We build turret punch presses, and some stations in the turret (tapping and indexing) have to be turned from above.
We need an air-engaged, belt-driven spindle cartridge that couples to the station in line, turns it, and withdraws before the turret moves.

1. Volume: 150 a year. Works cost aim: 1,600 euros each.
2. Belt: 12.7 mm pitch (H), 25.4 mm wide, from a 19-tooth motor pulley. It runs 195 mm above the mounting face, stays in that plane, and pulls up to 900 N.
3. The nose turns at motor speed: 20 Nm up to 350 rpm, 1,500 rpm at most, with under 1 degree of lost motion.
4. Mounting: upright, nose down through an 85 mm opening in the frame, on four M8 screws on a 100 mm circle.
5. Station: its top is 135 mm below the mounting face. It has four slots for 12 mm lugs, 20 mm deep, between diameters of 56 and 66 mm. In a central recess, 15 mm deep, a tang (6 mm high, 5.5 mm wide on top, 60 degree flanks) and a ledge (9 mm high, from 8 mm off centre) allow one angle only.
6. Engage at least 15 mm deep; withdraw at least 5 mm clear. Sideways shake at full reach: 0.25 mm to each side at most.
7. Air: 4 to 6 bar, dry, 6 mm tube. At least 300 N either way at 5 bar, each move within half a second. If air fails, a withdrawn nose must stay up.
8. Separate 24 V signals for "engaged" and "withdrawn". A broken wire must read as "not there", and "withdrawn" must never show while the nose is in a station.
9. Room: 130 mm across and 260 mm above the mounting face. On one side, connections may reach 100 mm from the axis.
10. Mass: 20 kg at most.
11. Oil mist and scale. Bearings last 10,000 hours without greasing; worn guides come out by hand.
12. Maker: a general machine shop with one fitter. No money for patterns or moulds; its broaches must pass right through a hole.

---

**What the press asks of the cartridge**

- Stroke: 15 mm in plus 5 mm clear makes 20 mm. I take 25 mm: 18 mm in and 7 mm clear.
- Air force: seal friction is put at 200 N and the moving weight at 64 N, both estimates. Lifting with 300 N to spare needs 564 N at 5 bar, or 1,128 mm² of piston.
- Belt: 900 N at 195 mm from the mounting face is 176 Nm. At worst two of the M8 screws, each 50 mm from the tilting axis, take it all: 1.76 kN per screw.
- Torque: 20 Nm, at worst through one lug of the nose.

**Keeping the belt still while the nose moves**

1. *The pulley stays and the spindle slides.* If the pulley moved too, its teeth would have to be 25 mm longer and the belt would scrub across them. So the pulley sits on an input shaft that turns but does not slide, and the spindle's splined tail slides inside that shaft.

2. *Involute spline, module 1.5, 15 teeth.* At its 22.5 mm pitch circle, 20 Nm is 1,780 N. With half the teeth bearing on 2 mm of height and 18.5 mm of length at full stroke, the flanks see about 6 MPa. Backlash of 0.06 mm at 11.25 mm radius is 0.3 degrees. A ball spline would have less play, but the limit is 1 degree and the cost aim rules it out.

3. *A blind socket.* No broach can pass it, so its 22 mm of teeth are spark eroded. The tail is hobbed. Both are 42CrMo4, nitrided for sliding.

**Pushing in line with the nose**

4. *The quill is the piston.* A separate cylinder of equal force has a 40 mm bore and a body about 52 mm wide. Beside the quill's guide it would reach about 97 mm from the axis, where the body may reach 65 mm. It would also push some 71 mm off centre: 630 N × 0.071 m = 45 Nm of tilt. A collar on the quill pushes centrally.

5. *Quill 75 mm, cylinder 85 mm.* The quill carries bearings of 55 mm outside diameter, and its 10 mm wall takes the M4 cover screws. It passes the 85 mm opening. The annulus is π/4 × (85² − 74.96²) = 1,261 mm², or 631 N at 5 bar and 757 N at 6 bar, the same both ways.

6. *Air both ways, no spring.* A return spring must beat 264 N of weight and friction at home. That leaves at most 231 N for engaging.

7. *A 1.5 mm choke under each port.* Exhaust of about 280 cm³/s over 1,261 mm² gives roughly 0.2 m/s, which softens the knock on the stops and bearings. Each stop touches on six lands only, so that air gets between its faces at once: 99 mm² on the quill and 321 mm² on the rear bush. I estimate that a dead stop from 0.2 m/s puts 8 MPa in the quill's wall on both sides of the piston, 2,370 mm² behind it and 2,040 mm² ahead, or 35 kN. That is 110 MPa on the bronze lands, where CuSn12 yields at about 140 MPa. At the front stop the housing gives too, with 4,710 mm² of wall each way, which leaves 35 × 9,420 / (9,420 + 4,410) = 24 kN. That is 240 MPa on the steel lands, where C45 yields at about 300 MPa.

**Guiding and sealing**

8. *Two bronze bushes, CuSn12, as slip fits.* Pressing would close their bores and call for reaming; these stay as turned and come out by hand. The rear bush also closes the cylinder, centres the two housings and stops the quill at home.

9. *Play.* The quill has 0.04 mm in the bushes, and each bush 0.02 mm in its seat. Over 81 mm of guide with 165 mm of overhang, the nose shakes 0.03 + 0.06 × 165 / 81 = 0.15 mm to each side.

10. *O-rings that only slide.* A dog on the quill's tail runs in a keyway of the rear housing, so the quill cannot turn. Sliding rings of 3 mm cord are squeezed 11 to 12%; the static joint ring, 20%. A wiper keeps scale out.

**Carrying the belt and the nose**

11. *Four bearings of one type.* 7006-B-2RS are sealed and have a 40 degree contact angle. Back to back, the input pair's load lines meet the axis 63 mm apart. With the belt up to 9.5 mm outside them, the outer bearing carries 900 × 72.5 / 63 = 1,040 N. I estimate over 20,000 h at 1,500 rpm. Inner spacers are ground to set about 300 N of preload.

12. *Housings of C45, 115 mm across.* M8 holes on the 100 mm circle keep 3.5 mm of metal on both sides. Going to the allowed 130 mm would add about 4 kg and break the mass limit.

**Meeting the station one way round**

13. *Four prongs 12 mm wide, 19 mm long and 4 mm thick.* One prong taking everything sees 656 N. At its tip that gives 656 × 19 / 96 = 130 MPa at the root. The 0.5 mm root radius raises that about 2.5 times, to some 325 MPa, where quenched and tempered 42CrMo4 bears about 450 MPa in reversed bending. Tip chamfers of 0.8 mm catch about 1.5 degrees of error.

14. *A notched driver inside the prongs.* The wrong way round, its broad jaw lands on the station's ledge 8.5 mm before the end of the stroke, and "engaged" stays off.

15. *The dog is also the target for both switches.* They stand 25 mm apart and are normally open, so a broken wire reads "not there". Its hexagon is only 5 mm across, so I expect each switch to be on within about 4 mm of its end. The prongs are clear for the last 7 mm.

**Making 150 a year without special tooling**

- Housings: turned from tube. The rear seats are ground in one holding; the cylinder is honed and hard chromed, with run-outs for the hone.
- Quill, spindle, input shaft: turned, nitrided and ground. The gaps between the quill's stop lands are milled before nitriding. Lock nut and screw threads stay soft.
- Nose sleeve and driver: turned and milled, their working ends induction hardened.
- Pulley: C45, turned, with grooves milled from both ends. The flange is a separate sheet ring, because a solid one would block the cutter.
- Cover, bushes, spacers, dog: turned. Three milled slots right across the rear bush's stop face leave its lands. Switch plates: laser cut.
- Bought: bearings, lock nuts, tab washers, keys, seals, screws, elbows, nipples, breather and switches.

**Assembly, from the nose end backward and out again**

1. Fit bearings, spacers, washer and nut to the spindle.
2. Put the inner bearing and spacer on the input shaft, slide it into the rear housing, and press on the outer bearing.
3. Fit seal, front bush and wiper to the front housing; slide in the quill with its piston seal.
4. Slide the rear bush, with its two O-rings, over the tail and screw in the dog.
5. Lead the dog into its keyway and close the housings with four M6 × 90 screws.
6. Slide in the spindle from the nose, turning it until the spline enters; fit the cover with its lip seal.
7. Roll the flange onto the pulley; fit key, pulley, washer and nut.
8. Fit nose key, driver, sleeve and set screws.
9. Fit elbows, nipples and breather. Set each switch on its plate, then screw the plates down.

**Check against the brief**

| Need | Verdict |
|---|---|
| 1,600 euros | Not costed. One bearing type, bar and tube stock, and no patterns serve it; machining hours and bought parts have to be priced before release |
| Belt, 1:1 | Met: 19 teeth, which stand 178.3 to 209.5 mm above the mounting face where the belt takes 182.3 to 207.7 mm; the pulley does not slide |
| 20 Nm, 1,500 rpm | Torque met: besides the spline and prongs above, the spindle's 18.5 mm neck sees 16 MPa and the key flanks under 50 MPa. Running at speed to be tested |
| Lost motion under 1 degree | 0.3 in the spline, perhaps 0.5 with hob scatter; total to be tested |
| Mounting, 85 mm opening | Met: 4 × M8 on 100 mm; 75 mm passes through |
| 15 mm in, 5 mm clear | Met: 18 and 7 mm |
| Shake 0.25 mm | 0.15 mm on nominal fits; to be tested |
| 300 N at 5 bar | 367 N lifting in mid-stroke, after estimated friction. On a stop, plain 82 mm faces would keep air out until it crept between them, and the first push would be only π/4 × (85² − 82²) × 0.5 = 197 N, less than the 264 N of weight and friction when lifting. With the lands, lifting starts with (1,261 − 99) × 0.5 = 581 N, which leaves 317 N. Engaging starts with (1,261 − 321) × 0.5 = 470 N; less 200 N of friction and plus 64 N of weight, that is 334 N. Not shown yet, as lifting passes by only 17 N on an estimated friction. Before release, friction has to be measured: above 217 N lifting or 234 N engaging, the piston's annulus must grow. The knock on the lands is to be tested |
| Half a second | To be tested |
| Nose stays up without air | Missed: only seal friction holds it; see below |
| Signals | Broken wire: met. Switching points: to be tested |
| Room | Met with elbows: 115 mm body, 227 mm high, 82 mm to the side. The switch leads, drawn in loose coils out to about 160 mm, must be led away within 100 mm. Whether the check valve fits within 100 mm has to be worked out |
| 20 kg | Met: 16.8 kg |
| Bearings 10,000 h | Estimated over 20,000 h; to be tested |
| Guides out by hand | Met: slip fits, once the housings are parted and the dog and the pressed-in wiper are out |
| Oil mist and scale | Wiper, lip seal and sealed bearings; to be tested |
| Shop limits | Met: no patterns or moulds, and no broach in a blind hole |

Trade-offs I accept, except the first, which must change:

- Without air, only seal friction, estimated at 120 N or more, holds up 64 N. Before release, the cartridge needs a pilot-operated check valve with a hand vent at its own lifting port, where it holds even if the tube comes off. Still to be worked out are a make of valve that fits beside the front nipple, the path of its pilot tube from the engaging line, and, by test, how long the trapped air holds. The model still lacks this valve with its vent.
- The nose sleeve covers the cover screws, so it must come off first.
- The switches cannot be adjusted once their plates are on.
- The driver's narrow jaw is only 1.3 mm wide at its tip, so the prongs are meant to carry the torque.

design.py (build123d, millimetres) builds the pieces and their assembly, and ends with product, the parts list, where each made piece names the folder of its shop programs. Part 1 of 2:

FILE: design.py
"""Belt-driven, air-engaged spindle cartridge of a turret punch press.

Each piece has its axis on Z, with +Z toward the nose. Half sections are lists of (diameter, z).
"""
from math import acos, cos, degrees, pi, radians, sin, tan

from build123d import *


EDGE = 0.5
STROKE = 25
SEAT_FIT, SLIP_FIT, RUN_FIT = 0.01, 0.02, 0.04  # on the diameter
# Each pair of bearings stands back to back, and its inner spacer is ground to give it about 300 N of preload
BEARING_BORE, BEARING_D, BEARING_W = 30, 55, 13  # 7006-B-2RS: 40 degree angular contact, sealed and greased
ABUTMENT_D, RIB_D, LIP_D = 37, 50, 51  # shoulders for inner rings, and for the backs and the fronts of outer rings
CORD, SEAL_DEPTH, SEAL_W = 3, 2.65, 4.15  # sliding O-rings and their grooves
JOINT_CORD, JOINT_DEPTH, JOINT_W = 2, 1.6, 2.5  # the static one
KEY_W, KEY_H, KEY_SUNK, KEY_HUB = 8, 7, 4, 3.3  # DIN 6885 A
PITCH, RELIEF_W, RELIEF_DEPTH = 1.5, 2.5, 1.15  # lock nut threads, class 6g, and their reliefs
WASHER_T, NUT_W, TABS = 1.25, 7, 13  # MB washers and KM nuts
KM5, KM6 = (25, 38, 32), (30, 45, 38)  # thread, outside and face
LOCK_TAB = -4.5 * 360 / TABS  # the tab that is bent into the nut
TAB_W, TAB_GROOVE_W, TAB_GROOVE_DEPTH = 5, 6, 2.5
CENTRE_D = 3  # 60 degree centre holes
CENTRE_DEPTH = CENTRE_D * cos(pi / 6)
POINT = 0.3  # of a drill, in diameters
M4_HOLE_D, M4_DEPTH, M6_DEPTH = 4.5, 10, 14  # clearance hole, and depths of full thread

# Housings
BODY_D, REAR_L, FRONT_L = 115, 86, 91
SCREWS, SCREW_CIRCLE, SCREW_ANGLE, SCREW_HOLE_D, COUNTERBORE_D, SCREW_SUNK = 4, 100, 45, 6.6, 11, 6.5
MOUNTS, MOUNT_CIRCLE, MOUNT_ANGLE, MOUNT_DEPTH = 4, 100, 45, 14  # M8 in the nose end, which seats on the frame of the press
INPUT_AT, INPUT_GAP, SPACER_BORE = 1, 14, 30.1
RIB_AT = INPUT_AT + BEARING_W
ROOM_D, ROOM_AT = 77, RIB_AT + INPUT_GAP + BEARING_W
CYLINDER_D, MOUTH_D, MOUTH_L, CYLINDER_END, THROAT_D = 85, 86, 16, 57, 75.4  # the cylinder is honed and hard chromed
PORT_ANGLE, AIR_PORTS = 13, (10, 55)
PORT_D, PORT_PITCH, PORT_THREAD, PORT_DEPTH, PORT_SEAT_D, PORT_SEAT_R = 9.73, 0.907, 9, 10.5, 15, 56.5  # G1/8
CHOKES, CHOKE_D = (13, 55), 1.5  # under the air ports: they hold the quill to about 0.2 m/s, which its stops and bearings bear
BREATHER_AT, SUNK_R = 49, 53.5  # the breather of the room behind the quill and the rear nipple are sunk into the underside
FRONT_SEAL_AT, WIPER_W = 60, 7

# Grease: a nipple fills a pocket round the quill at the outer end of each bush, and the spline is fed through the input shaft
NIPPLE_AT, NIPPLE_D, NIPPLE_PITCH, NIPPLE_THREAD, NIPPLE_SEAT_D = 80, 13.16, 1.337, 8.4, 20  # G1/4
REAR_NIPPLE_AT, REAR_NIPPLE_SEAT_D = 77, 12  # M6
POCKET_D, POCKET_L, FEED_D, FEED_GROOVE_D = 79, 5, 2.5, 83
GREASE_WAY_D, GREASE_WAY_L, GREASE_BORE_D = 2, 20, 10  # from the centre hole, which takes the gun's pointed nozzle; the socket breathes through it too

# A dog on the quill's tail stands under the rear switch at home and under the front one at full stroke, and turns that switch on
HOME_AT, SWITCH_D = 49, 8
SWITCHES = (HOME_AT, HOME_AT + STROKE)
SWITCH_L, SWITCH_GAP, SWITCH_HOLE_D = 30, 0.8, 9  # each is set and locked on its plate before the plate goes on
DOG_D, DOG_SEAT_R, DOG_R = 12, 35.5, 44  # the quill itself is over three times their range from the switches
DOG_THREAD_D, DOG_SHANK = 6, 9
DOG_HEX, DOG_HEX_H = 5, 2.5  # takes the socket, and is a target so narrow that the rear switch is on only with the prongs clear of the station
DOG_WAY_W = DOG_D + 0.2  # its keyway in the rear housing keeps the quill from turning
FLAT_R, FLAT_AT, FLAT_L = 54.5, HOME_AT - 8, STROKE + 16
PLATE_L, PLATE_W, PLATE_T, PLATE_SCREWS = 34, 14, 3, (-12, 12)

# Quill, bushes and cover; the bushes are slip fits, so their bores stay as they are turned
QUILL_D, QUILL_AT, QUILL_L = 75, ROOM_AT + 1, 192
TAIL_D, TAIL_L, QUILL_WAIST_D = 73, 14, 55.4  # the dog's seat passes under the rear seal
PISTON_AT, PISTON_L, PISTON_D, PISTON_SEAL_AT, STOP_D = 59, 13, 84.8, 64, 82
STOP_AT = REAR_L + CYLINDER_END - STROKE - QUILL_AT
# Each stop touches on six lands only, so that air gets between its faces at once
LANDS, LAND_W, LAND_GAP_D, LAND_CUTTER_D = 6, 5, 74, 3  # front stop: the gaps are milled just into the rod, clear of the front seal
STOP_SLOT_W, STOP_SLOT_DEPTH = 20, 0.8  # rear stop: slots right across the bush, no deeper than the chamfer of its bore
GLAND_D, GLAND_SUNK, GLAND_SEAT_L, GLAND_PLAY = 88, 5, 11, 0.1  # rear bush, between a shoulder in each housing
GLAND_AT = REAR_L - GLAND_SUNK
GLAND_L = QUILL_AT + PISTON_AT - GLAND_AT
GLAND_SEAL_AT, JOINT_SEAL_AT = 8.5, 7.5
BUSH_D, BUSH_L = 85, 18  # front bush, between a shoulder and the wiper
BUSH_AT = FRONT_L - WIPER_W - BUSH_L
COVER_T, COVER_CIRCLE, COVER_SCREWS, COVER_ANGLE, JACKS, JACK_ANGLE = 4, 66, 4, 30, 2, 41
COVER_SPIGOT, COVER_GAP, COVER_LIP_D, COVER_LIP_T = 3, 0.2, 41, 1.5  # the spigot clamps the outer rings
SHAFT_SEAL_D, SHAFT_SEAL_W = 47, 4  # packed with grease behind
SHAFT_SEAL_AT = COVER_T - SHAFT_SEAL_W - EDGE

# Input shaft and pulley: ISO 5294, 19 teeth of pitch H, as wide as a 25.4 belt needs with one side open
SHAFT_D, SHAFT_OUT, SHAFT_TAB_L, SHAFT_L = 25, 50, 20, 145
SHAFT_STEP, SHAFT_HEAD = SHAFT_OUT + INPUT_AT + EDGE, SHAFT_OUT + ROOM_AT
PULLEY_KEY_AT, PULLEY_KEY_L = 36.5, 25
PULLEY_D, PULLEY_L, TEETH, TOOTH_W = 75.44, 36, 19, 31.2
GROOVE_W, GROOVE_DEPTH, GROOVE_FLANK, TIP_R = 4.19, 3.05, 20, 1.5
GROOVE_R, GROOVE_EXTRA = 2.5, 0.7  # the end mill's radius, and the extra depth that keeps it clear of the standard's groove
FLOOR_DEPTH, FLOOR_W = GROOVE_DEPTH + GROOVE_EXTRA, GROOVE_W - 2 * GROOVE_EXTRA * tan(radians(GROOVE_FLANK))
SHAFT_THREAD_L = SHAFT_OUT + INPUT_AT - PULLEY_L
SPIGOT_D, SPIGOT_L, BEAD_W = 65, 2.5, 0.8
FLANGE_D, FLANGE_BORE, FLANGE_T, FLANGE_FLAT_D, FLANGE_FLARE = 84, 65.3, 1.5, 76, 15

# Sliding spline
SPLINE = {"module": 1.5, "teeth": 15, "pressure_angle": 20, "backlash": 0.06}
SPLINE_ROOT_D, SPLINE_D = (SPLINE["module"] * (SPLINE["teeth"] + k) for k in (-2.5, 2))
SPLINE_L, NECK_D = 49, 18.5
SOCKET_D, SOCKET_DRILL, SOCKET_L, SOCKET_DEPTH, GREASE_ROOM_D = 21.5, 20, 22, 50, 26.5

# Spindle and nose
SPINDLE_AT, THREAD_AT, THREAD_L, SPINDLE_TAB_L, WAIST_D = 48, 64, 12, 15, 29.6
JOURNAL_AT = THREAD_AT + THREAD_L  # the thread runs on under the tab washer, and its relief lies inside the bearing
QUILL_SEAT_AT = SPINDLE_AT + JOURNAL_AT - QUILL_AT
COLLAR_D, COLLAR_AT, COLLAR_L = ABUTMENT_D, QUILL_AT + QUILL_L - COVER_SPIGOT - SPINDLE_AT, 18
SEAT_D, SEAT_AT, SEAT_L = 30, COLLAR_AT + COLLAR_L, 18
SPINDLE_L = SEAT_AT + SEAT_L
SPACER_L, OUTER_SPACER_D = COLLAR_AT - JOURNAL_AT - 2 * BEARING_W, BEARING_D - 0.2
NOSE_KEY_L, SPOT_D, SPOT_DEPTH = 28, 10, 1  # one key for spindle, sleeve and driver
SLEEVE_D, SLEEVE_L, CUP_D = 65, 56, 57
HUB_L, SET_SCREW_L = 33, 16
PRONGS, PRONG_W, PRONG_L, PRONG_LEAD, ROOT_R, SET_SCREWS = 4, 12, 19, 0.8, 0.5, (9, 27.5)
DRIVER_L, NOTCH_W, NOTCH_DEPTH, NOTCH_FLANK, NOTCH_ANGLE = 34.5, 5.5, 6, 30, -26
STEP_OFF, STEP_DEPTH = 7.5, 9

# Fittings, and the leads of the switches
ELBOW_R, ELBOW_LEG, ELBOW_TILT, ELBOW_BORE, TUBE_D = 19, 16, -45, 4, 6
LEAD_D, COIL_TOP = 2.5, Vector(123, 40, 66)
COILS = [[(80, 132, 8, 47), (90, 143, -10, 42)], [(97, 141, 3, 49), (84, 150, -12, 37)]]  # left, right, y and z of each loop
LEAD_ENDS = [(157, 8, 63), (161, 12, 67)]

BODY_TURN, INPUT_TURN, NOSE_TURN = -3, -28, -8


def rim(d, start, end, edge=EDGE):
    """A diameter with a chamfer at each end; a negative edge opens a bore."""
    return [(d - 2 * edge, start), (d, start + abs(edge)), (d, end - abs(edge)), (d - 2 * edge, end)]


REAR_OUTSIDE, FRONT_OUTSIDE = rim(BODY_D, 0, REAR_L), rim(BODY_D, 0, FRONT_L)
REAR_BORE = [*rim(BEARING_D, 0, RIB_AT, -EDGE)[:2], (BEARING_D, RIB_AT), (RIB_D, RIB_AT), (RIB_D, RIB_AT + INPUT_GAP), (BEARING_D, RIB_AT + INPUT_GAP),
             *rim(BEARING_D, 0, ROOM_AT, -EDGE)[2:], (ROOM_D, ROOM_AT), (ROOM_D, REAR_NIPPLE_AT), (POCKET_D, REAR_NIPPLE_AT), (POCKET_D, GLAND_AT),
             (GLAND_D, GLAND_AT), *rim(GLAND_D, GLAND_AT, REAR_L, -EDGE)[2:]]
CYLINDER_BORE = [(GLAND_D + 1.5, 0), (GLAND_D, 2), (GLAND_D, GLAND_SEAT_L), (MOUTH_D, GLAND_SEAT_L), (MOUTH_D, MOUTH_L), (CYLINDER_D, MOUTH_L + 2),
                 (CYLINDER_D, CYLINDER_END), (THROAT_D, CYLINDER_END)]
BUSH_SEAT = [(THROAT_D, BUSH_AT), (BUSH_D, BUSH_AT), *rim(BUSH_D, BUSH_AT, FRONT_L, -EDGE)[2:]]
GLAND_STEP = GLAND_SUNK + GLAND_SEAT_L - GLAND_PLAY
GLAND_OUTSIDE = [*rim(GLAND_D - SLIP_FIT, 0, GLAND_STEP, 0.3), (STOP_D, GLAND_STEP), (STOP_D, GLAND_L)]
GLAND_BORE = rim(QUILL_D, 0, GLAND_L, -EDGE)[:2] + rim(QUILL_D, 0, GLAND_L, -1)[2:]
BUSH_OUTSIDE = rim(BUSH_D - SLIP_FIT, 0, BUSH_L)
BUSH_BORE = [*rim(QUILL_D, 0, BUSH_L - POCKET_L, -EDGE), (POCKET_D, BUSH_L - POCKET_L), (POCKET_D, BUSH_L)]
FEED_AT = BUSH_L - POCKET_L + FEED_D / 2 + 0.25
ROD_D, PISTON_END = QUILL_D - RUN_FIT, PISTON_AT + PISTON_L
QUILL_OUTSIDE = [*rim(TAIL_D, 0, TAIL_L)[:2], (TAIL_D, TAIL_L), (ROD_D, TAIL_L + 2.5), (ROD_D, PISTON_AT), *rim(PISTON_D, PISTON_AT, PISTON_END),
                 (STOP_D, PISTON_END), (STOP_D, STOP_AT), (ROD_D, STOP_AT), (ROD_D, QUILL_L - 2), (ROD_D - 1.5, QUILL_L)]
QUILL_BORE = [(LIP_D, 0), (LIP_D, QUILL_SEAT_AT), (BEARING_D, QUILL_SEAT_AT), *rim(BEARING_D, 0, QUILL_L, -EDGE)[2:]]
QUILL_WAIST = rim(QUILL_WAIST_D, QUILL_SEAT_AT + BEARING_W + 5, QUILL_L - COVER_SPIGOT - BEARING_W - 5)
SPIGOT_END = -COVER_SPIGOT - COVER_GAP
COVER_OUTSIDE = [*rim(BEARING_D - RUN_FIT, SPIGOT_END, 0)[:2], (BEARING_D - RUN_FIT, 0), *rim(ROD_D, 0, COVER_T)]
COVER_BORE = [(LIP_D, SPIGOT_END), (LIP_D, SHAFT_SEAL_AT - COVER_LIP_T), (COVER_LIP_D, SHAFT_SEAL_AT - COVER_LIP_T), (COVER_LIP_D, SHAFT_SEAL_AT),
              (SHAFT_SEAL_D, SHAFT_SEAL_AT), *rim(SHAFT_SEAL_D, 0, COVER_T, -EDGE)[2:]]
DOG_H = DOG_R - DOG_SEAT_R
DOG_OUTSIDE = [*rim(DOG_THREAD_D, -DOG_SHANK, 0, 0.7)[:2], (DOG_THREAD_D, 0), *rim(DOG_D, 0, DOG_H - DOG_HEX_H)]
JOURNAL_D = BEARING_BORE + SEAT_FIT
SHAFT_END = [(SHAFT_D - 2, 0), (SHAFT_D, 1), (SHAFT_D, SHAFT_THREAD_L), (SHAFT_D - SLIP_FIT, SHAFT_THREAD_L + RELIEF_W), (SHAFT_D - SLIP_FIT, SHAFT_STEP),
             *rim(JOURNAL_D, SHAFT_STEP, SHAFT_HEAD)[:2], (JOURNAL_D, SHAFT_HEAD), *rim(ABUTMENT_D, SHAFT_HEAD, SHAFT_L)[:2]]
SHAFT_OUTSIDE = SHAFT_END + rim(ABUTMENT_D, SHAFT_HEAD, SHAFT_L)[2:]
SOCKET_AT = SHAFT_L - SOCKET_DEPTH
SHAFT_DRILLED = [(0, GREASE_WAY_L - POINT * GREASE_BORE_D), (GREASE_BORE_D, GREASE_WAY_L), (GREASE_BORE_D, SOCKET_AT - POINT * (SOCKET_DRILL - GREASE_BORE_D)),
                 (SOCKET_DRILL, SOCKET_AT)]
SHAFT_SOCKET = [(SOCKET_D, SOCKET_AT), *rim(SOCKET_D, 0, SHAFT_L, -1.5)[2:]]
SPINDLE_TAIL = [(SPLINE_D - 4, 0), (SPLINE_D, 2), (SPLINE_D, THREAD_AT), (BEARING_BORE - 2, THREAD_AT), (BEARING_BORE, THREAD_AT + 1),
                (BEARING_BORE, JOURNAL_AT), (JOURNAL_D, JOURNAL_AT + RELIEF_W), (JOURNAL_D, COLLAR_AT), *rim(COLLAR_D, COLLAR_AT, SEAT_AT)[:2]]
SPINDLE_NOSE = [(COLLAR_D, SEAT_AT - 4), (COLLAR_D - 3, SEAT_AT), (SEAT_D - SLIP_FIT, SEAT_AT), *rim(SEAT_D - SLIP_FIT, SEAT_AT, SPINDLE_L)[2:]]
WAIST = rim(WAIST_D, JOURNAL_AT + BEARING_W + 1, COLLAR_AT - BEARING_W - 1, -EDGE)
PULLEY_OUTSIDE = [(SPIGOT_D, 0), (SPIGOT_D, SPIGOT_L), (PULLEY_D, SPIGOT_L), (PULLEY_D, SPIGOT_L + TOOTH_W), (ABUTMENT_D, SPIGOT_L + TOOTH_W),
                  *rim(ABUTMENT_D, 0, PULLEY_L)[2:]]
BEAD_H = SPIGOT_L - FLANGE_T
FLARE = radians(FLANGE_FLARE)
RISE = (FLANGE_D - FLANGE_FLAT_D) / 2 * tan(FLARE)
FLANGE_HOLLOW = [(FLANGE_BORE, FLANGE_T), (FLANGE_FLAT_D - 2 * FLANGE_T * tan(FLARE / 2), FLANGE_T),
                 (FLANGE_D - 2 * FLANGE_T * sin(FLARE), RISE + FLANGE_T * cos(FLARE))]
SLEEVE_OUTSIDE = rim(SLEEVE_D, 0, SLEEVE_L)
DRIVER_OUTSIDE = [*rim(SEAT_D - SLIP_FIT, 0, DRIVER_L)[:2], (SEAT_D - SLIP_FIT, DRIVER_L)]
SLEEVE_BORE = [*rim(SEAT_D, 0, HUB_L, -EDGE), (CUP_D, HUB_L), *rim(CUP_D, HUB_L, SLEEVE_L, -EDGE)[2:]]

# Grooves: (root diameter, z, width)
HONE_RELIEF = (MOUTH_D, CYLINDER_END - SEAL_W, SEAL_W)
FRONT_SEAL_GROOVE = (QUILL_D + 2 * SEAL_DEPTH, FRONT_SEAL_AT, SEAL_W)
GLAND_SEAL_GROOVE = (QUILL_D + 2 * SEAL_DEPTH, GLAND_SEAL_AT, SEAL_W)
JOINT_GROOVE = (GLAND_D - 2 * JOINT_DEPTH, JOINT_SEAL_AT, JOINT_W)
FEED_GROOVE = (FEED_GROOVE_D, FEED_AT - 2, 4)
PISTON_GROOVE = (CYLINDER_D - 2 * SEAL_DEPTH, PISTON_SEAL_AT, SEAL_W)
DOG_RELIEF = (DOG_THREAD_D - 1.4, -2, 2)
SHAFT_RELIEF = (SHAFT_D - 2 * RELIEF_DEPTH, SHAFT_THREAD_L, RELIEF_W)
GREASE_ROOM = (GREASE_ROOM_D, SOCKET_AT, SOCKET_DEPTH - SOCKET_L)
SPINDLE_NECK = (NECK_D, SPLINE_L, THREAD_AT - SPLINE_L)
SPINDLE_RELIEF = (BEARING_BORE - 2 * RELIEF_DEPTH, JOURNAL_AT, RELIEF_W)

UP, DOWN = (Align.CENTER, Align.CENTER, Align.MIN), (Align.CENTER, Align.CENTER, Align.MAX)


def half_section(outside, bore=None):
    """The face to revolve: between an outside and a bore, or the axis."""
    bore = bore or [(0, outside[0][1]), (0, outside[-1][1])]
    return Face(Wire.make_polygon([(d / 2, 0, z) for d, z in outside + bore[::-1]]))


def band(inner, outer, z, width):
    return half_section([(outer, z), (outer, z + width)], [(inner, z), (inner, z + width)])


def inner_groove(d, z, width):
    return band(0, d, z, width)


def outer_groove(d, z, width):
    return band(d, BODY_D, z, width)


def side(r, z, across=0, way=1):
    """A place on the +X side (way -1: the -X side), looking outward, with its x along the axis."""
    return Plane((way * r, across, z), x_dir=(0, 0, 1), z_dir=(way, 0, 0))


def underside(r, z):
    """A place on the +Y side, looking outward."""
    return Plane((0, r, z), x_dir=(0, 0, 1), z_dir=(0, 1, 0))


def gap_angle(r, module, teeth, pressure_angle, backlash):
    """Half the angle of the gap between two involute teeth at radius r."""
    pressure = radians(pressure_angle)
    roll = acos(min(1, module * teeth / 2 * cos(pressure) / r))
    return degrees((pi / 2 + backlash / module) / teeth + tan(roll) - roll - tan(pressure) + pressure)


def polar(r, angle):
    return r * cos(radians(angle)), r * sin(radians(angle))


def flanked(inner, outer, angle, rounded=False):
    """A tooth or gap about the x axis, between two diameters; angle(r) places its flanks."""
    radii = [inner / 2 + (outer - inner) / 2 * k / 6 for k in range(7)]
    with BuildSketch() as sketch:
        with BuildLine():
            left, right = (Spline(*[polar(r, way * angle(r)) for r in radii]) for way in (1, -1))
            RadiusArc(left @ 0, right @ 0, inner / 2)
            TangentArc(left @ 1, right @ 1, tangent=left % 1) if rounded else Line(left @ 1, right @ 1)
        make_face()
    return sketch.sketch


def socket_outline():
    """Its grooves are the spline's teeth at their full thickness, with round roots."""
    groove = flanked(SOCKET_D - 0.2, SPLINE_D, lambda r: 180 / SPLINE["teeth"] - gap_angle(r, **SPLINE | {"backlash": 0}), rounded=True)
    with BuildSketch() as sketch:
        Circle(SOCKET_D / 2)
        with PolarLocations(0, SPLINE["teeth"], NOSE_TURN - INPUT_TURN):
            add(groove)
    return sketch.sketch


def pulley_outline():
    with BuildSketch() as sketch:
        Circle(PULLEY_D / 2)
        with PolarLocations(PULLEY_D / 2 - FLOOR_DEPTH, TEETH):
            Trapezoid(FLOOR_W + 2 * FLOOR_DEPTH * tan(radians(GROOVE_FLANK)), FLOOR_DEPTH, 90 - GROOVE_FLANK, rotation=90, align=(Align.CENTER, Align.MAX),
                      mode=Mode.SUBTRACT)
        fillet(sketch.vertices().sort_by_distance((0, 0, 0))[-2 * TEETH:], TIP_R)
        fillet(sketch.vertices().sort_by_distance((0, 0, 0))[:2 * TEETH], GROOVE_R)
    return sketch.sketch


def make_rear_housing():
    with BuildPart() as part:
        revolve(half_section(REAR_OUTSIDE, REAR_BORE))
        with Locations(Plane.XY.rotated((180, 0, 0))), PolarLocations(SCREW_CIRCLE / 2, SCREWS, SCREW_ANGLE):
            CounterBoreHole(SCREW_HOLE_D / 2, COUNTERBORE_D / 2, SCREW_SUNK)
        with BuildSketch(Plane.XY.offset(QUILL_AT)):  # the dog's keyway
            SlotCenterPoint((DOG_R / 2, 0), (DOG_R, 0), DOG_WAY_W)
        extrude(amount=REAR_L, mode=Mode.SUBTRACT)
        with Locations(side(FLAT_R, FLAT_AT + FLAT_L / 2)):
            Box(FLAT_L, BODY_D, BODY_D, align=UP, mode=Mode.SUBTRACT)
        with Locations(*[side(FLAT_R, z) for z in SWITCHES]):
            Hole(SWITCH_HOLE_D / 2, FLAT_R - DOG_R)
        with Locations(*[side(FLAT_R, z, y) for z in SWITCHES for y in PLATE_SCREWS]):
            Hole(4 / 2, M4_DEPTH)
        with Locations(underside(BODY_D / 2, BREATHER_AT)):
            CounterBoreHole(PORT_D / 2, PORT_SEAT_D / 2, BODY_D / 2 - SUNK_R, BODY_D / 2)
        with Locations(underside(BODY_D / 2, REAR_NIPPLE_AT)):
            CounterBoreHole(6 / 2, REAR_NIPPLE_SEAT_D / 2, BODY_D / 2 - SUNK_R, BODY_D / 2)
    return part.part


def make_front_housing():
    with BuildPart() as part:
        revolve(half_section(FRONT_OUTSIDE, CYLINDER_BORE + BUSH_SEAT))
        for groove in HONE_RELIEF, FRONT_SEAL_GROOVE:
            revolve(inner_groove(*groove), mode=Mode.SUBTRACT)
        with PolarLocations(SCREW_CIRCLE / 2, SCREWS, SCREW_ANGLE - PORT_ANGLE):
            Hole(6 / 2, M6_DEPTH)
        with Locations((0, 0, FRONT_L)), PolarLocations(MOUNT_CIRCLE / 2, MOUNTS, MOUNT_ANGLE):
            Hole(8 / 2, MOUNT_DEPTH)
        with Locations(*[side(PORT_SEAT_R, z) for z in AIR_PORTS]):
            Cylinder(PORT_SEAT_D / 2, 2, align=UP, mode=Mode.SUBTRACT)
            Hole(PORT_D / 2, PORT_DEPTH)
        with Locations(*[side(PORT_SEAT_R - PORT_DEPTH, z) for z in CHOKES]):
            Cylinder(CHOKE_D / 2, PORT_DEPTH, align=DOWN, mode=Mode.SUBTRACT)
        with Locations(side(PORT_SEAT_R, NIPPLE_AT)):
            Cylinder(NIPPLE_SEAT_D / 2, 2, align=UP, mode=Mode.SUBTRACT)
            Hole(NIPPLE_D / 2, PORT_DEPTH)
            Hole(FEED_D / 2, PORT_SEAT_R)
    return part.part


def make_rear_bush():  # guides the quill, closes the cylinder and centres the housings
    with BuildPart() as part:
        revolve(half_section(GLAND_OUTSIDE, GLAND_BORE))
        revolve(inner_groove(*GLAND_SEAL_GROOVE), mode=Mode.SUBTRACT)
        revolve(outer_groove(*JOINT_GROOVE), mode=Mode.SUBTRACT)
        with BuildSketch(Plane.XY.offset(GLAND_L)), PolarLocations(0, LANDS // 2):
            Rectangle(BODY_D, STOP_SLOT_W)
        extrude(amount=-STOP_SLOT_DEPTH, mode=Mode.SUBTRACT)
    return part.part


def make_front_bush():  # grease runs round its groove and through to its pocket
    with BuildPart() as part:
        revolve(half_section(BUSH_OUTSIDE, BUSH_BORE))
        revolve(outer_groove(*FEED_GROOVE), mode=Mode.SUBTRACT)
        with Locations(side(0, FEED_AT)):
            Hole(FEED_D / 2)
    return part.part


def make_sleeve(bore, d, length):
    with BuildPart() as part:
        revolve(half_section(rim(d, 0, length), rim(bore, 0, length, -EDGE)))
    return part.part


def make_input_spacer():
    return make_sleeve(SPACER_BORE, ABUTMENT_D, INPUT_GAP)


def make_spindle_spacer():
    return make_sleeve(SPACER_BORE, ABUTMENT_D, SPACER_L)


def make_outer_spacer():
    return make_sleeve(RIB_D, OUTER_SPACER_D, SPACER_L)


def make_quill():
    with BuildPart() as part:
        revolve(half_section(QUILL_OUTSIDE, QUILL_BORE))
        revolve(half_section(QUILL_WAIST), mode=Mode.SUBTRACT)
        revolve(outer_groove(*PISTON_GROOVE), mode=Mode.SUBTRACT)
        with BuildSketch(Plane.XY.offset(STOP_AT)):  # the gaps between the lands
            Circle(BODY_D / 2)
            Circle(LAND_GAP_D / 2, mode=Mode.SUBTRACT)
            with PolarLocations(STOP_D / 2, LANDS):
                Rectangle(STOP_D, LAND_W, mode=Mode.SUBTRACT)
        extrude(amount=LAND_CUTTER_D / 2, both=True, mode=Mode.SUBTRACT)
        with Locations(side(DOG_SEAT_R, HOME_AT - QUILL_AT)):
            Box(TAIL_L, TAIL_D, DOG_H, align=UP, mode=Mode.SUBTRACT)
            Hole(DOG_THREAD_D / 2, DOG_SEAT_R)
        with Locations((0, 0, QUILL_L)), PolarLocations(COVER_CIRCLE / 2, COVER_SCREWS, COVER_ANGLE):
            Hole(4 / 2, M4_DEPTH)
    return part.part


def make_dog():
    with BuildPart() as part:
        revolve(half_section(DOG_OUTSIDE))
        revolve(outer_groove(*DOG_RELIEF), mode=Mode.SUBTRACT)
        with BuildSketch(Plane.XY.offset(DOG_H)):
            RegularPolygon(DOG_HEX / 2, 6, major_radius=False)
        extrude(amount=-DOG_HEX_H)
    return part.part


def make_cover():
    with BuildPart() as part:
        revolve(half_section(COVER_OUTSIDE, COVER_BORE))
        with PolarLocations(COVER_CIRCLE / 2, COVER_SCREWS, COVER_ANGLE):
            Hole(M4_HOLE_D / 2)
        with PolarLocations(COVER_CIRCLE / 2, JACKS, JACK_ANGLE):  # M4, to jack the cover off
            Hole(4 / 2)
    return part.part


def make_input_shaft():
    with BuildPart() as part:
        revolve(half_section(SHAFT_OUTSIDE, [(CENTRE_D, 0), (0, CENTRE_DEPTH), *SHAFT_DRILLED, *SHAFT_SOCKET]))
        revolve(outer_groove(*SHAFT_RELIEF), mode=Mode.SUBTRACT)
        revolve(inner_groove(*GREASE_ROOM), mode=Mode.SUBTRACT)
        socket = socket_outline()
        with BuildSketch(Plane.XY.offset(SHAFT_L)):
            add(socket)
        extrude(amount=-SOCKET_L, mode=Mode.SUBTRACT)
        with BuildSketch(side(SHAFT_D / 2 - KEY_SUNK, PULLEY_KEY_AT)):
            SlotOverall(PULLEY_KEY_L, KEY_W)
        with BuildSketch(side(SHAFT_D / 2 - TAB_GROOVE_DEPTH, 0)):
            SlotOverall(2 * SHAFT_TAB_L, TAB_GROOVE_W)
        extrude(amount=KEY_H, mode=Mode.SUBTRACT)
        Hole(GREASE_WAY_D / 2)
    return part.part


def make_pulley(rolled=True):
    """The bead on the spigot stands upright until it is rolled over the flange."""
    outline = pulley_outline()
    with BuildPart() as part:
        revolve(half_section(PULLEY_OUTSIDE, rim(SHAFT_D, 0, PULLEY_L, -EDGE)))
        with BuildSketch():
            add(outline)
        extrude(amount=PULLEY_L, mode=Mode.INTERSECT)
        revolve(band(SPIGOT_D, SPIGOT_D + 2 * BEAD_W, 0, BEAD_H) if rolled else band(SPIGOT_D - 2 * BEAD_W, SPIGOT_D, -BEAD_H, BEAD_H))
        with BuildSketch():
            Rectangle(SHAFT_D / 2 + KEY_HUB, KEY_W, align=(Align.MIN, Align.CENTER))
        extrude(amount=PULLEY_L, mode=Mode.SUBTRACT)
    return part.part


def make_flange():
    """Z points away from the belt."""
    with BuildPart() as part:
        revolve(half_section([(FLANGE_BORE, 0), (FLANGE_FLAT_D, 0), (FLANGE_D, RISE)], FLANGE_HOLLOW))
    return part.part


def make_spindle():
    with BuildPart() as part:
        revolve(half_section(SPINDLE_TAIL + SPINDLE_NOSE, [(CENTRE_D, 0), (0, CENTRE_DEPTH), (0, SPINDLE_L - CENTRE_DEPTH), (CENTRE_D, SPINDLE_L)]))
        for groove in SPINDLE_NECK, SPINDLE_RELIEF:
            revolve(outer_groove(*groove), mode=Mode.SUBTRACT)
        revolve(half_section([(COLLAR_D, WAIST[0][1]), (COLLAR_D, WAIST[-1][1])], WAIST), mode=Mode.SUBTRACT)
        gap = flanked(SPLINE_ROOT_D, SPLINE_D + 1, lambda r: gap_angle(r, **SPLINE))
        with BuildSketch(), PolarLocations(0, SPLINE["teeth"], 180 / SPLINE["teeth"]):
            add(gap)
        extrude(amount=SPLINE_L, mode=Mode.SUBTRACT)
        with BuildSketch(side(SEAT_D / 2 - KEY_SUNK, SPINDLE_L, way=-1)):
            SlotOverall(NOSE_KEY_L, KEY_W)
        with BuildSketch(side(BEARING_BORE / 2 - TAB_GROOVE_DEPTH, THREAD_AT, way=-1)):
            SlotOverall(2 * SPINDLE_TAB_L, TAB_GROOVE_W)
        with BuildSketch(side(SEAT_D / 2 - SPOT_DEPTH, SEAT_AT + SET_SCREWS[0])):
            Circle(SPOT_D / 2)
        extrude(amount=KEY_H, mode=Mode.SUBTRACT)
    return part.part


def make_nose_sleeve():
    with BuildPart() as part:
        revolve(half_section(SLEEVE_OUTSIDE, SLEEVE_BORE))
        with BuildSketch(Plane.XY.offset(SLEEVE_L)):
            Circle(SLEEVE_D)
            with PolarLocations(SLEEVE_D / 2, PRONGS):
                Rectangle(SLEEVE_D / 2, PRONG_W, mode=Mode.SUBTRACT)
        extrude(amount=-PRONG_L, mode=Mode.SUBTRACT)
        fillet(part.edges().filter_by(GeomType.LINE).filter_by_position(Axis.Z, SLEEVE_L - PRONG_L - EDGE, SLEEVE_L - PRONG_L + EDGE), ROOT_R)
        with BuildSketch(Plane.YZ):
            with Locations((0, SLEEVE_L)):
                Rectangle(PRONG_W, PRONG_LEAD, align=(Align.CENTER, Align.MAX))
                Trapezoid(PRONG_W, PRONG_LEAD, 45, align=(Align.CENTER, Align.MAX), mode=Mode.SUBTRACT)
        corners = extrude(amount=SLEEVE_D, mode=Mode.PRIVATE)
        with PolarLocations(0, PRONGS):
            add(corners, mode=Mode.SUBTRACT)
        with BuildSketch():
            Rectangle(SEAT_D / 2 + KEY_HUB, KEY_W, align=(Align.MAX, Align.CENTER))
        extrude(amount=HUB_L, mode=Mode.SUBTRACT)
        with Locations(*[side(SLEEVE_D / 2, z) for z in SET_SCREWS]):
            Hole(8 / 2, SLEEVE_D / 2)
    return part.part


def make_driver():
    with BuildPart() as part:
        revolve(half_section(DRIVER_OUTSIDE))
        with BuildSketch(Plane.YZ.rotated((0, 0, NOTCH_ANGLE))):
            with Locations((0, DRIVER_L)):
                Trapezoid(NOTCH_W + 2 * NOTCH_DEPTH * tan(radians(NOTCH_FLANK)), NOTCH_DEPTH, 90 - NOTCH_FLANK, rotation=180, align=(Align.CENTER, Align.MIN))
            with Locations((-STEP_OFF, DRIVER_L - STEP_DEPTH)):
                RectangleRounded(SEAT_D / 2, SEAT_D / 2, ROOT_R, align=(Align.MAX, Align.MIN))
        extrude(amount=SEAT_D, both=True, mode=Mode.SUBTRACT)
        with Locations((0, 0, DRIVER_L - NOTCH_DEPTH)):
            Cone(0, CENTRE_D / 2, CENTRE_DEPTH, align=DOWN, mode=Mode.SUBTRACT)
        with BuildSketch(side(SEAT_D / 2 - KEY_SUNK, 0, way=-1)):
            SlotOverall(NOSE_KEY_L, KEY_W)
        with BuildSketch(side(SEAT_D / 2 - SPOT_DEPTH, SET_SCREWS[1] - SEAT_L)):
            Circle(SPOT_D / 2)
        extrude(amount=KEY_H, mode=Mode.SUBTRACT)
    return part.part


def make_switch_plate():
    with BuildPart() as part:
        with BuildSketch():
            SlotOverall(PLATE_L, PLATE_W, rotation=90)
        extrude(amount=PLATE_T)
        Hole(SWITCH_D / 2)
        with Locations(*[(0, y) for y in PLATE_SCREWS]):
            Hole(M4_HOLE_D / 2)
    return part.part


# Bought parts


def make_cap_screw(d, length, head, key):
    with BuildPart() as part:
        revolve(half_section([(d - 1.2, -length), (d, 0.6 - length), (d, 0), (head, 0), (head, 0.9 * d), (0.9 * head, d)]))
        with BuildSketch(Plane.XY.offset(d)):
            RegularPolygon(key / 2, 6, major_radius=False)
        extrude(amount=-0.55 * d, mode=Mode.SUBTRACT)
    return part.part


def make_set_screw():
    with BuildPart() as part:
        revolve(half_section([(6.8, -SET_SCREW_L), (8, 0.6 - SET_SCREW_L), (8, 0)]))
        with BuildSketch():
            RegularPolygon(2, 6, major_radius=False)
        extrude(amount=-4.7, mode=Mode.SUBTRACT)
    return part.part


def make_o_ring(bore, cord=CORD):
    with BuildPart() as part:
        Torus((bore + cord) / 2, cord / 2)
    return part.part


def make_wiper():  # steel case and lip as one
    case, tip = BUSH_D + 0.2, WIPER_W + 3
    with BuildPart() as part:
        revolve(half_section([(case, 0), (case, WIPER_W), (QUILL_D + 3.5, WIPER_W), (QUILL_D + 1, tip)], [(QUILL_D + 3, 0), (QUILL_D + 1, WIPER_W), (QUILL_D - 0.5, tip)]))
    return part.part


def make_shaft_seal():
    case = SHAFT_SEAL_D + 0.2  # ISO 6194 allowance on a rubber case
    with BuildPart() as part:
        revolve(half_section([(case, 0), (case, SHAFT_SEAL_W)], [(COLLAR_D + 2, 0), (COLLAR_D - 0.4, 1.5), (COLLAR_D + 1, SHAFT_SEAL_W)]))
    return part.part


def make_key(length):
    with BuildPart() as part:
        with BuildSketch():
            SlotOverall(length - 0.1, KEY_W)
        extrude(amount=KEY_H)
    return part.part


def make_lock_nut(d, outside, face):
    chamfer = (outside - face) / 2 * tan(radians(30))
    with BuildPart() as part:
        revolve(half_section([(outside - 1, -NUT_W), (outside, EDGE - NUT_W), (outside, -chamfer), (face, 0)], [(d, -NUT_W), (d, 0)]))
        with PolarLocations(outside / 2, 4):
            Box(4, TAB_W, NUT_W, align=DOWN, mode=Mode.SUBTRACT)
    return part.part


def make_tab_washer(d, nut, face):  # drawn locked; its one tab is bent only after the nut is tight
    dish = [(0, 0), (face, 0), (face + 20, -10 * tan(radians(25)))]  # the tabs lean away from the bearing
    with BuildPart() as part:
        with BuildSketch():
            Circle(face / 2)
            with PolarLocations(nut / 2 - 1, TABS - 1, LOCK_TAB + 360 / TABS, 360 - 360 / TABS):
                Rectangle(6, TAB_W - 0.5)
            Circle(d / 2 + 0.05, mode=Mode.SUBTRACT)
            with Locations((d / 2, 0)):
                Rectangle(4, TAB_W)
            with PolarLocations(nut / 2 - 2.3, 1, LOCK_TAB):
                Rectangle(3.5, TAB_W - 0.5)
        extrude(amount=-NUT_W)
        revolve(half_section(dish, [(u, z - WASHER_T) for u, z in dish]), mode=Mode.INTERSECT)
        with Locations((0, 0, -1.5)), PolarLocations(nut / 2 - 0.55 - WASHER_T / 2, 1, LOCK_TAB):
            Box(WASHER_T, TAB_W - 0.5, 3.5, align=DOWN)
    return part.part


def make_elbow():  # brass stud, sealing ring and plastic body as one
    with BuildPart() as part:
        revolve(half_section([(PORT_D, -6), (PORT_D, 0), (13, 0), (13, 2), (10, 2), (10, ELBOW_R)]))
        with BuildSketch(Plane.XY.offset(2)):
            RegularPolygon(12 / 2, 6, major_radius=False)
        extrude(amount=3.5)
        with Locations((0, 0, ELBOW_R)):
            Sphere(5)
        with Locations(side(0, ELBOW_R)):
            Cone(4.5, 5.75, 4, align=UP)
        with Locations(side(4, ELBOW_R)):
            Cylinder(5.75, ELBOW_LEG - 6, align=UP)
        with Locations(side(ELBOW_LEG, ELBOW_R)):
            Cylinder(4, 2, align=DOWN)
            Cylinder(5.25, 1.2, align=DOWN)
            Hole(TUBE_D / 2, ELBOW_LEG - 1.5)
            Hole(ELBOW_BORE / 2, ELBOW_LEG + 1)
        with Locations((0, 0, -6)):
            Cylinder(ELBOW_BORE / 2 + 0.25, ELBOW_R + 7, align=UP, mode=Mode.SUBTRACT)
    return part.part


def make_breather():  # its porous disc is drawn solid
    with BuildPart() as part:
        revolve(half_section([(PORT_D, -6), (PORT_D, 0), (14, 0), (14, 3)], [(6, -6), (6, -2), (0, -2), (0, 3)]))
        with BuildSketch(Plane.XY.offset(3)):
            RegularPolygon(5 / 2, 6, major_radius=False)
        extrude(amount=-3.5, mode=Mode.SUBTRACT)
    return part.part


def make_front_nipple():  # its valve is drawn shut
    with BuildPart() as part:
        with BuildSketch(Plane.XY.offset(2)):
            RegularPolygon(17 / 2, 6, major_radius=False)
        extrude(amount=6)
        revolve(half_section([(NIPPLE_D, -6), (NIPPLE_D, 0), (16.5, 0), (16.5, 2), (13, 2), (13, 10), (16, 10), (16, 11.5), (12, 12.5)],
                             [(5, -6), (5, 1), (0, 1), (0, 12), (3, 12.5)]))
    return part.part


def make_rear_nipple():  # its ball is left out
    with BuildPart() as part:
        with BuildSketch():
            RegularPolygon(7 / 2, 6, major_radius=False)
        extrude(amount=3)
        Cylinder(6 / 2, 6, align=DOWN)
        with Locations((0, 0, 3)):
            CounterSinkHole(1, 2.5)
    return part.part


def make_switch():
    with BuildPart() as part:
        revolve(half_section([(SWITCH_D, 0), (SWITCH_D, SWITCH_L - 2), (SWITCH_D - 2, SWITCH_L - 2), (SWITCH_D - 3, SWITCH_L)]))
    return part.part


def make_switch_nut():
    with BuildPart() as part:
        with BuildSketch():
            RegularPolygon(13 / 2, 6, major_radius=False)
            Circle(SWITCH_D / 2, mode=Mode.SUBTRACT)
        extrude(amount=4)
    return part.part


def at(z, turn=BODY_TURN):
    """A place on the axis, z ahead of the rear housing's end face."""
    return Pos(0, z, BODY_D / 2) * Rot(-90, 0, 0) * Rot(0, 0, turn)


def in_groove(z, groove):
    return at(z + groove[1] + groove[2] / 2)


def lead(start, loops, end):
    """A switch's lead, coiled in two loops."""
    through = [["frame", start.position, start.z_axis.direction]]
    for k, (left, right, y, z) in enumerate(loops):
        top, low = COIL_TOP + Vector(0, 0, 1 - 2 * k) * LEAD_D / 2, Vector((left + right) / 2 - 8, y, z)
        middle, down = (top + low) / 2, Vector(0, y - top.Y, z - top.Z).normalized()
        through += [["frame", top, (1, 0, 0)], ["frame", (right, middle.Y, middle.Z), down],
                    ["frame", low, (-1, 0, 0)], ["frame", (left, middle.Y, middle.Z), -down]]
    return {"d": LEAD_D, "finish": "#9a9277 plastic", "through": through + [["frame", COIL_TOP, (1, -0.3, 0)], ["frame", end, (0.8, -0.6, 0)]]}

if __name__ == "__main__":
    front, shaft, spindle = at(REAR_L, BODY_TURN + PORT_ANGLE), at(-SHAFT_OUT, INPUT_TURN), at(SPINDLE_AT, NOSE_TURN)
    pulley, nose, cover = at(INPUT_AT - PULLEY_L, INPUT_TURN), spindle * Pos(0, 0, SEAT_AT), at(QUILL_AT + QUILL_L + COVER_GAP)
    inner_nut = at(SPINDLE_AT + JOURNAL_AT, NOSE_TURN + 180)
    nut_on_washer = Pos(0, 0, -WASHER_T) * Rot(0, 0, LOCK_TAB)
    bearings = [at(z) for z in (INPUT_AT, RIB_AT + INPUT_GAP, SPINDLE_AT + JOURNAL_AT, SPINDLE_AT + COLLAR_AT - BEARING_W)]
    elbows = [front * side(PORT_SEAT_R, z).location * Rot(0, 0, -ELBOW_TILT) for z in AIR_PORTS]
    plates = [at(0) * side(FLAT_R, z).location for z in SWITCHES]
    switches = [place * Pos(0, 0, DOG_R + SWITCH_GAP - FLAT_R) for place in plates]
    inner_ring, outer_ring = make_sleeve(BEARING_BORE, 38, BEARING_W), make_sleeve(38.5, BEARING_D, BEARING_W)  # balls, cage and seals are left out
    body_screw, cover_screw, plate_screw = make_cap_screw(6, 90, 10, 5), make_cap_screw(4, 12, 7, 3), make_cap_screw(4, 10, 7, 3)
    quill_seal, elbow, plate, switch, switch_nut, set_screw = make_o_ring(74.5), make_elbow(), make_switch_plate(), make_switch(), make_switch_nut(), make_set_screw()

    assembly = Compound(children=[
        at(0) * make_rear_housing(),  # Rear housing-1
        front * make_front_housing(),  # Front housing-1
        *[at(SCREW_SUNK) * place * Rot(180, 0, 0) * body_screw for place in PolarLocations(SCREW_CIRCLE / 2, SCREWS, SCREW_ANGLE)],  # Housing screw
        at(GLAND_AT) * make_rear_bush(),  # Rear bush-1
        front * Pos(0, 0, BUSH_AT) * make_front_bush(),  # Front bush-1
        in_groove(GLAND_AT, GLAND_SEAL_GROOVE) * quill_seal,  # Quill seal-1
        in_groove(REAR_L, FRONT_SEAL_GROOVE) * quill_seal,  # Quill seal-2
        in_groove(GLAND_AT, JOINT_GROOVE) * make_o_ring(84, JOINT_CORD),  # Joint seal-1
        at(REAR_L + BUSH_AT + BUSH_L) * make_wiper(),  # Wiper-1
        *[place * inner_ring for place in bearings],  # Bearing inner ring
        *[place * outer_ring for place in bearings],  # Bearing outer ring
        shaft * make_input_shaft(),  # Input shaft-1
        at(RIB_AT) * make_input_spacer(),  # Input spacer-1
        shaft * side(SHAFT_D / 2 - KEY_SUNK, PULLEY_KEY_AT).location * make_key(PULLEY_KEY_L),  # Pulley key-1
        pulley * make_pulley(),  # Pulley-1
        pulley * Pos(0, 0, SPIGOT_L) * Rot(180, 0, 0) * make_flange(),  # Pulley flange-1
        pulley * make_tab_washer(*KM5),  # Pulley washer-1
        pulley * nut_on_washer * make_lock_nut(*KM5),  # Pulley nut-1
        at(QUILL_AT) * make_quill(),  # Quill-1
        at(0) * side(DOG_SEAT_R, HOME_AT).location * make_dog(),  # Dog-1
        in_groove(QUILL_AT, PISTON_GROOVE) * make_o_ring(79.5),  # Piston seal-1
        cover * make_cover(),  # Bearing cover-1
        cover * Pos(0, 0, SHAFT_SEAL_AT) * make_shaft_seal(),  # Shaft seal-1
        *[cover * Pos(0, 0, COVER_T) * place * cover_screw for place in PolarLocations(COVER_CIRCLE / 2, COVER_SCREWS, COVER_ANGLE)],  # Cover screw
        spindle * make_spindle(),  # Spindle-1
        bearings[2] * Pos(0, 0, BEARING_W) * make_spindle_spacer(),  # Spindle spacer-1
        bearings[2] * Pos(0, 0, BEARING_W) * make_outer_spacer(),  # Outer spacer-1
        inner_nut * make_tab_washer(*KM6),  # Spindle washer-1
        inner_nut * nut_on_washer * make_lock_nut(*KM6),  # Spindle nut-1
        spindle * side(SEAT_D / 2 - KEY_SUNK, SPINDLE_L, way=-1).location * make_key(NOSE_KEY_L),  # Nose key-1
        spindle * Pos(0, 0, SPINDLE_L) * make_driver(),  # Driver-1
        nose * make_nose_sleeve(),  # Nose sleeve-1
        *[nose * side(SEAT_D / 2 - SPOT_DEPTH + SET_SCREW_L, z).location * set_screw for z in SET_SCREWS],  # Set screw
        *[place * elbow for place in elbows],  # Air elbow
        front * side(PORT_SEAT_R, NIPPLE_AT).location * make_front_nipple(),  # Front nipple-1
        at(0) * underside(SUNK_R, REAR_NIPPLE_AT).location * make_rear_nipple(),  # Rear nipple-1
        at(0) * underside(SUNK_R, BREATHER_AT).location * make_breather(),  # Breather-1
        *[place * plate for place in plates],  # Switch plate
        *[place * Pos(0, y, PLATE_T) * plate_screw for place in plates for y in PLATE_SCREWS],  # Plate screw
        *[place * switch for place in switches],  # Proximity switch
        *[place * Pos(0, 0, PLATE_T) * switch_nut for place in plates],  # Switch nut
    ])

    def made(folder, material, finish="blackened steel"):
        return {"folder": folder, "material": material, "finish": finish}

    def thread(male, d, pitch, start, end):
        return [{"male": male, "d": d, "pitch": pitch, "from": [0, 0, start], "to": [0, 0, end]}]

    def copies(name, *numbers):
        return [f"{name}-{n}" for n in numbers]

    def bearing(n):
        return [f"Bearing inner ring-{n}", f"Bearing outer ring-{n}"]

    def put(names, way, travel):
        return {"put": names if isinstance(names, list) else [names], "from": way, "travel": travel}

    def outward(place):
        return place.z_axis.direction

    AHEAD, BEHIND, ON_AXIS = [0, 1, 0], [0, -1, 0], [0, 0, BODY_D / 2]
    STEEL, ALLOY, BRONZE = "steel C45", "alloy steel 42CrMo4", "bronze CuSn12"
    BEARING = {"bought": "angular contact ball bearing 7006-B-2RS, 30 x 55 x 13", "material": "bearing steel 100Cr6", "finish": "steel"}
    BAR, THRUST, TORQUE, BELT_PULL = 6, 500, 20, 900
    PISTON_FORCE = round(BAR / 10 * pi / 4 * (CYLINDER_D ** 2 - ROD_D ** 2))
    CHAMBERS = [(MOUTH_D / 2 - 1, CHOKES[0]), (CYLINDER_D / 2 - 2.5, CYLINDER_END - STROKE / 2)]  # behind and ahead of the piston
    housing_screws, cover_screws = copies("Housing screw", *range(1, SCREWS + 1)), copies("Cover screw", *range(1, COVER_SCREWS + 1))
    plate_screws, set_screws = copies("Plate screw", 1, 2, 3, 4), copies("Set screw", 1, 2)
    screwed = {"Front housing-1": housing_screws, "Quill-1": [*cover_screws, "Dog-1"], "Rear housing-1": plate_screws, "Nose sleeve-1": set_screws}

    product = {
        "name": "Turret punch press spindle cartridge",
        "yearly": 150,
        "part_of": "turret punch press",
        "stands": False,
        "mounted": ["Front housing-1"],  # bolted upright to the frame of the press, in line with the station
        "pieces": {
            "Rear housing": made("rear_housing", STEEL),
            "Front housing": made("front_housing", STEEL),
            "Rear bush": made("rear_bush", BRONZE, "bronze"),
            "Front bush": made("front_bush", BRONZE, "bronze"),
            "Quill": made("quill", ALLOY),
            "Dog": made("dog", ALLOY),
            "Bearing cover": made("cover", STEEL),
            "Input shaft": made("input_shaft", ALLOY),
            "Input spacer": made("input_spacer", STEEL, "steel"),
            "Pulley": made("pulley", STEEL, "#8f8a55 zinc steel") | {"set": True},
            "Pulley flange": made("flange", "steel DC01", "#8a7358 zinc steel"),
            "Spindle": made("spindle", ALLOY),
            "Spindle spacer": made("spindle_spacer", STEEL, "steel"),
            "Outer spacer": made("outer_spacer", STEEL, "steel"),
            "Nose sleeve": made("nose_sleeve", ALLOY),
            "Driver": made("driver", ALLOY),
            "Switch plate": made("switch_plate", "mild steel S235"),
            "Bearing inner ring": BEARING,
            "Bearing outer ring": BEARING,
            "Housing screw": {"bought": "ISO4762 M6x90", "finish": "blackened steel"},
            "Cover screw": {"bought": "ISO4762 M4x12", "finish": "blackened steel"},
            "Plate screw": {"bought": "ISO4762 M4x10", "finish": "blackened steel"},
            "Set screw": {"bought": "ISO4026 M8x16", "finish": "blackened steel"},
            "Switch nut": {"bought": "ISO4035 M8x1", "finish": "#77756a steel"},
            "Quill seal": {"bought": "ORING 74.5x3", "material": "rubber NBR"},
            "Piston seal": {"bought": "ORING 79.5x3", "material": "rubber NBR"},
            "Joint seal": {"bought": "ORING 84x2", "material": "rubber NBR"},
            "Wiper": {"bought": "rod wiper in a steel case, 75 x 85 x 7/10", "material": "rubber PU", "finish": "black rubber"},
            "Shaft seal": {"bought": "rotary shaft seal 37 x 47 x 4", "material": "rubber NBR", "finish": "black rubber"},
            "Pulley key": {"bought": "parallel key DIN 6885 A 8 x 7 x 25", "material": STEEL, "finish": "steel"},
            "Nose key": {"bought": "parallel key DIN 6885 A 8 x 7 x 28", "material": STEEL, "finish": "steel"},
            "Pulley washer": {"bought": "tab washer MB5", "material": "steel DC01", "finish": "#6f6350 steel"},
            "Spindle washer": {"bought": "tab washer MB6", "material": "steel DC01", "finish": "steel"},
            "Pulley nut": {"bought": "lock nut KM5 M25x1.5", "material": STEEL, "finish": "#6f6350 steel", "threads": thread(False, SHAFT_D, PITCH, 0, -NUT_W)},
            "Spindle nut": {"bought": "lock nut KM6 M30x1.5", "material": STEEL, "finish": "steel", "threads": thread(False, BEARING_BORE, PITCH, 0, -NUT_W)},
            "Air elbow": {"bought": "push-in swivel elbow G1/8 with sealing ring, for 6 mm tube, 10 bar", "material": "PBT-GF30", "finish": "black plastic", "grams": 9,
                          "threads": thread(True, PORT_D, PORT_PITCH, 0, -6)},
            "Breather": {"bought": "sintered breather plug G1/8", "material": "brass C360", "finish": "brass", "threads": thread(True, PORT_D, PORT_PITCH, 0, -6)},
            "Front nipple": {"bought": "button head grease nipple DIN 3404 G1/4 with sealing ring", "material": "brass C360", "finish": "brass",
                             "threads": thread(True, NIPPLE_D, NIPPLE_PITCH, 0, -6)},
            "Rear nipple": {"bought": "funnel grease nipple DIN 3405 M6", "material": "free-cutting steel 11SMnPb30", "finish": "zinc steel", "threads": thread(True, 6, 1, 0, -6)},
            "Proximity switch": {"bought": "inductive proximity switch M8x1, flush, 1.5 mm, normally open, 24 V DC, with its two-core lead", "material": "stainless steel 303",
                                 "finish": "#77756a steel", "grams": 10, "threads": thread(True, SWITCH_D, 1, 0, SWITCH_L - 2)},
        },
        "bodies": {
            "frame": ["Rear housing-1"],
            "input": ["Input shaft-1", "Input spacer-1", "Pulley key-1", "Pulley-1", "Pulley flange-1", "Pulley washer-1", "Pulley nut-1",
                      *copies("Bearing inner ring", 1, 2)],
            "quill": ["Quill-1", "Dog-1", "Piston seal-1", "Outer spacer-1", "Bearing cover-1", "Shaft seal-1", *cover_screws, *copies("Bearing outer ring", 3, 4)],
            "spindle": ["Spindle-1", "Spindle spacer-1", "Spindle washer-1", "Spindle nut-1", "Nose key-1", "Driver-1", "Nose sleeve-1",
                        *set_screws, *copies("Bearing inner ring", 3, 4)],
        },
        "joins": [["Wiper-1", "Front housing-1", "press"], ["Shaft seal-1", "Bearing cover-1", "press"],
                  ["Pulley-1", "Pulley flange-1", "stake"],  # a bead rolled all round
                  *[[screw, piece, "glue"] for piece, screws in screwed.items() for screw in screws],  # medium threadlocker, which a hand tool undoes
                  *[[ring, "Input shaft-1", "press"] for ring in copies("Bearing inner ring", 1, 2)],
                  *[[ring, "Spindle-1", "press"] for ring in copies("Bearing inner ring", 3, 4)]],
        "joints": [
            {"name": "drive", "type": "hinge", "on": "frame", "moves": "input", "at": ON_AXIS, "axis": AHEAD},
            {"name": "stroke", "type": "slide", "on": "frame", "moves": "quill", "at": at(REAR_L).position, "axis": AHEAD, "range": [0, STROKE], "holds_by": "load"},  # air holds it on either stop; without air only seal friction keeps it up
            {"name": "turn", "type": "hinge", "on": "quill", "moves": "spindle", "at": bearings[3].position, "axis": AHEAD},
        ],
        "stops": [{"joint": "stroke", "at": 0, "between": ["Quill-1", "Rear bush-1"]}, {"joint": "stroke", "at": STROKE, "between": ["Quill-1", "Front housing-1"]}],
        "couples": [{"follows": "turn", "drive": "drive", "ratio": 1, "between": ["Spindle-1", "Input shaft-1"]}],  # a sliding spline, not gears
        "cables": [lead(place * Pos(0, 0, SWITCH_L), loops, end) for place, loops, end in zip(switches, COILS, LEAD_ENDS)],
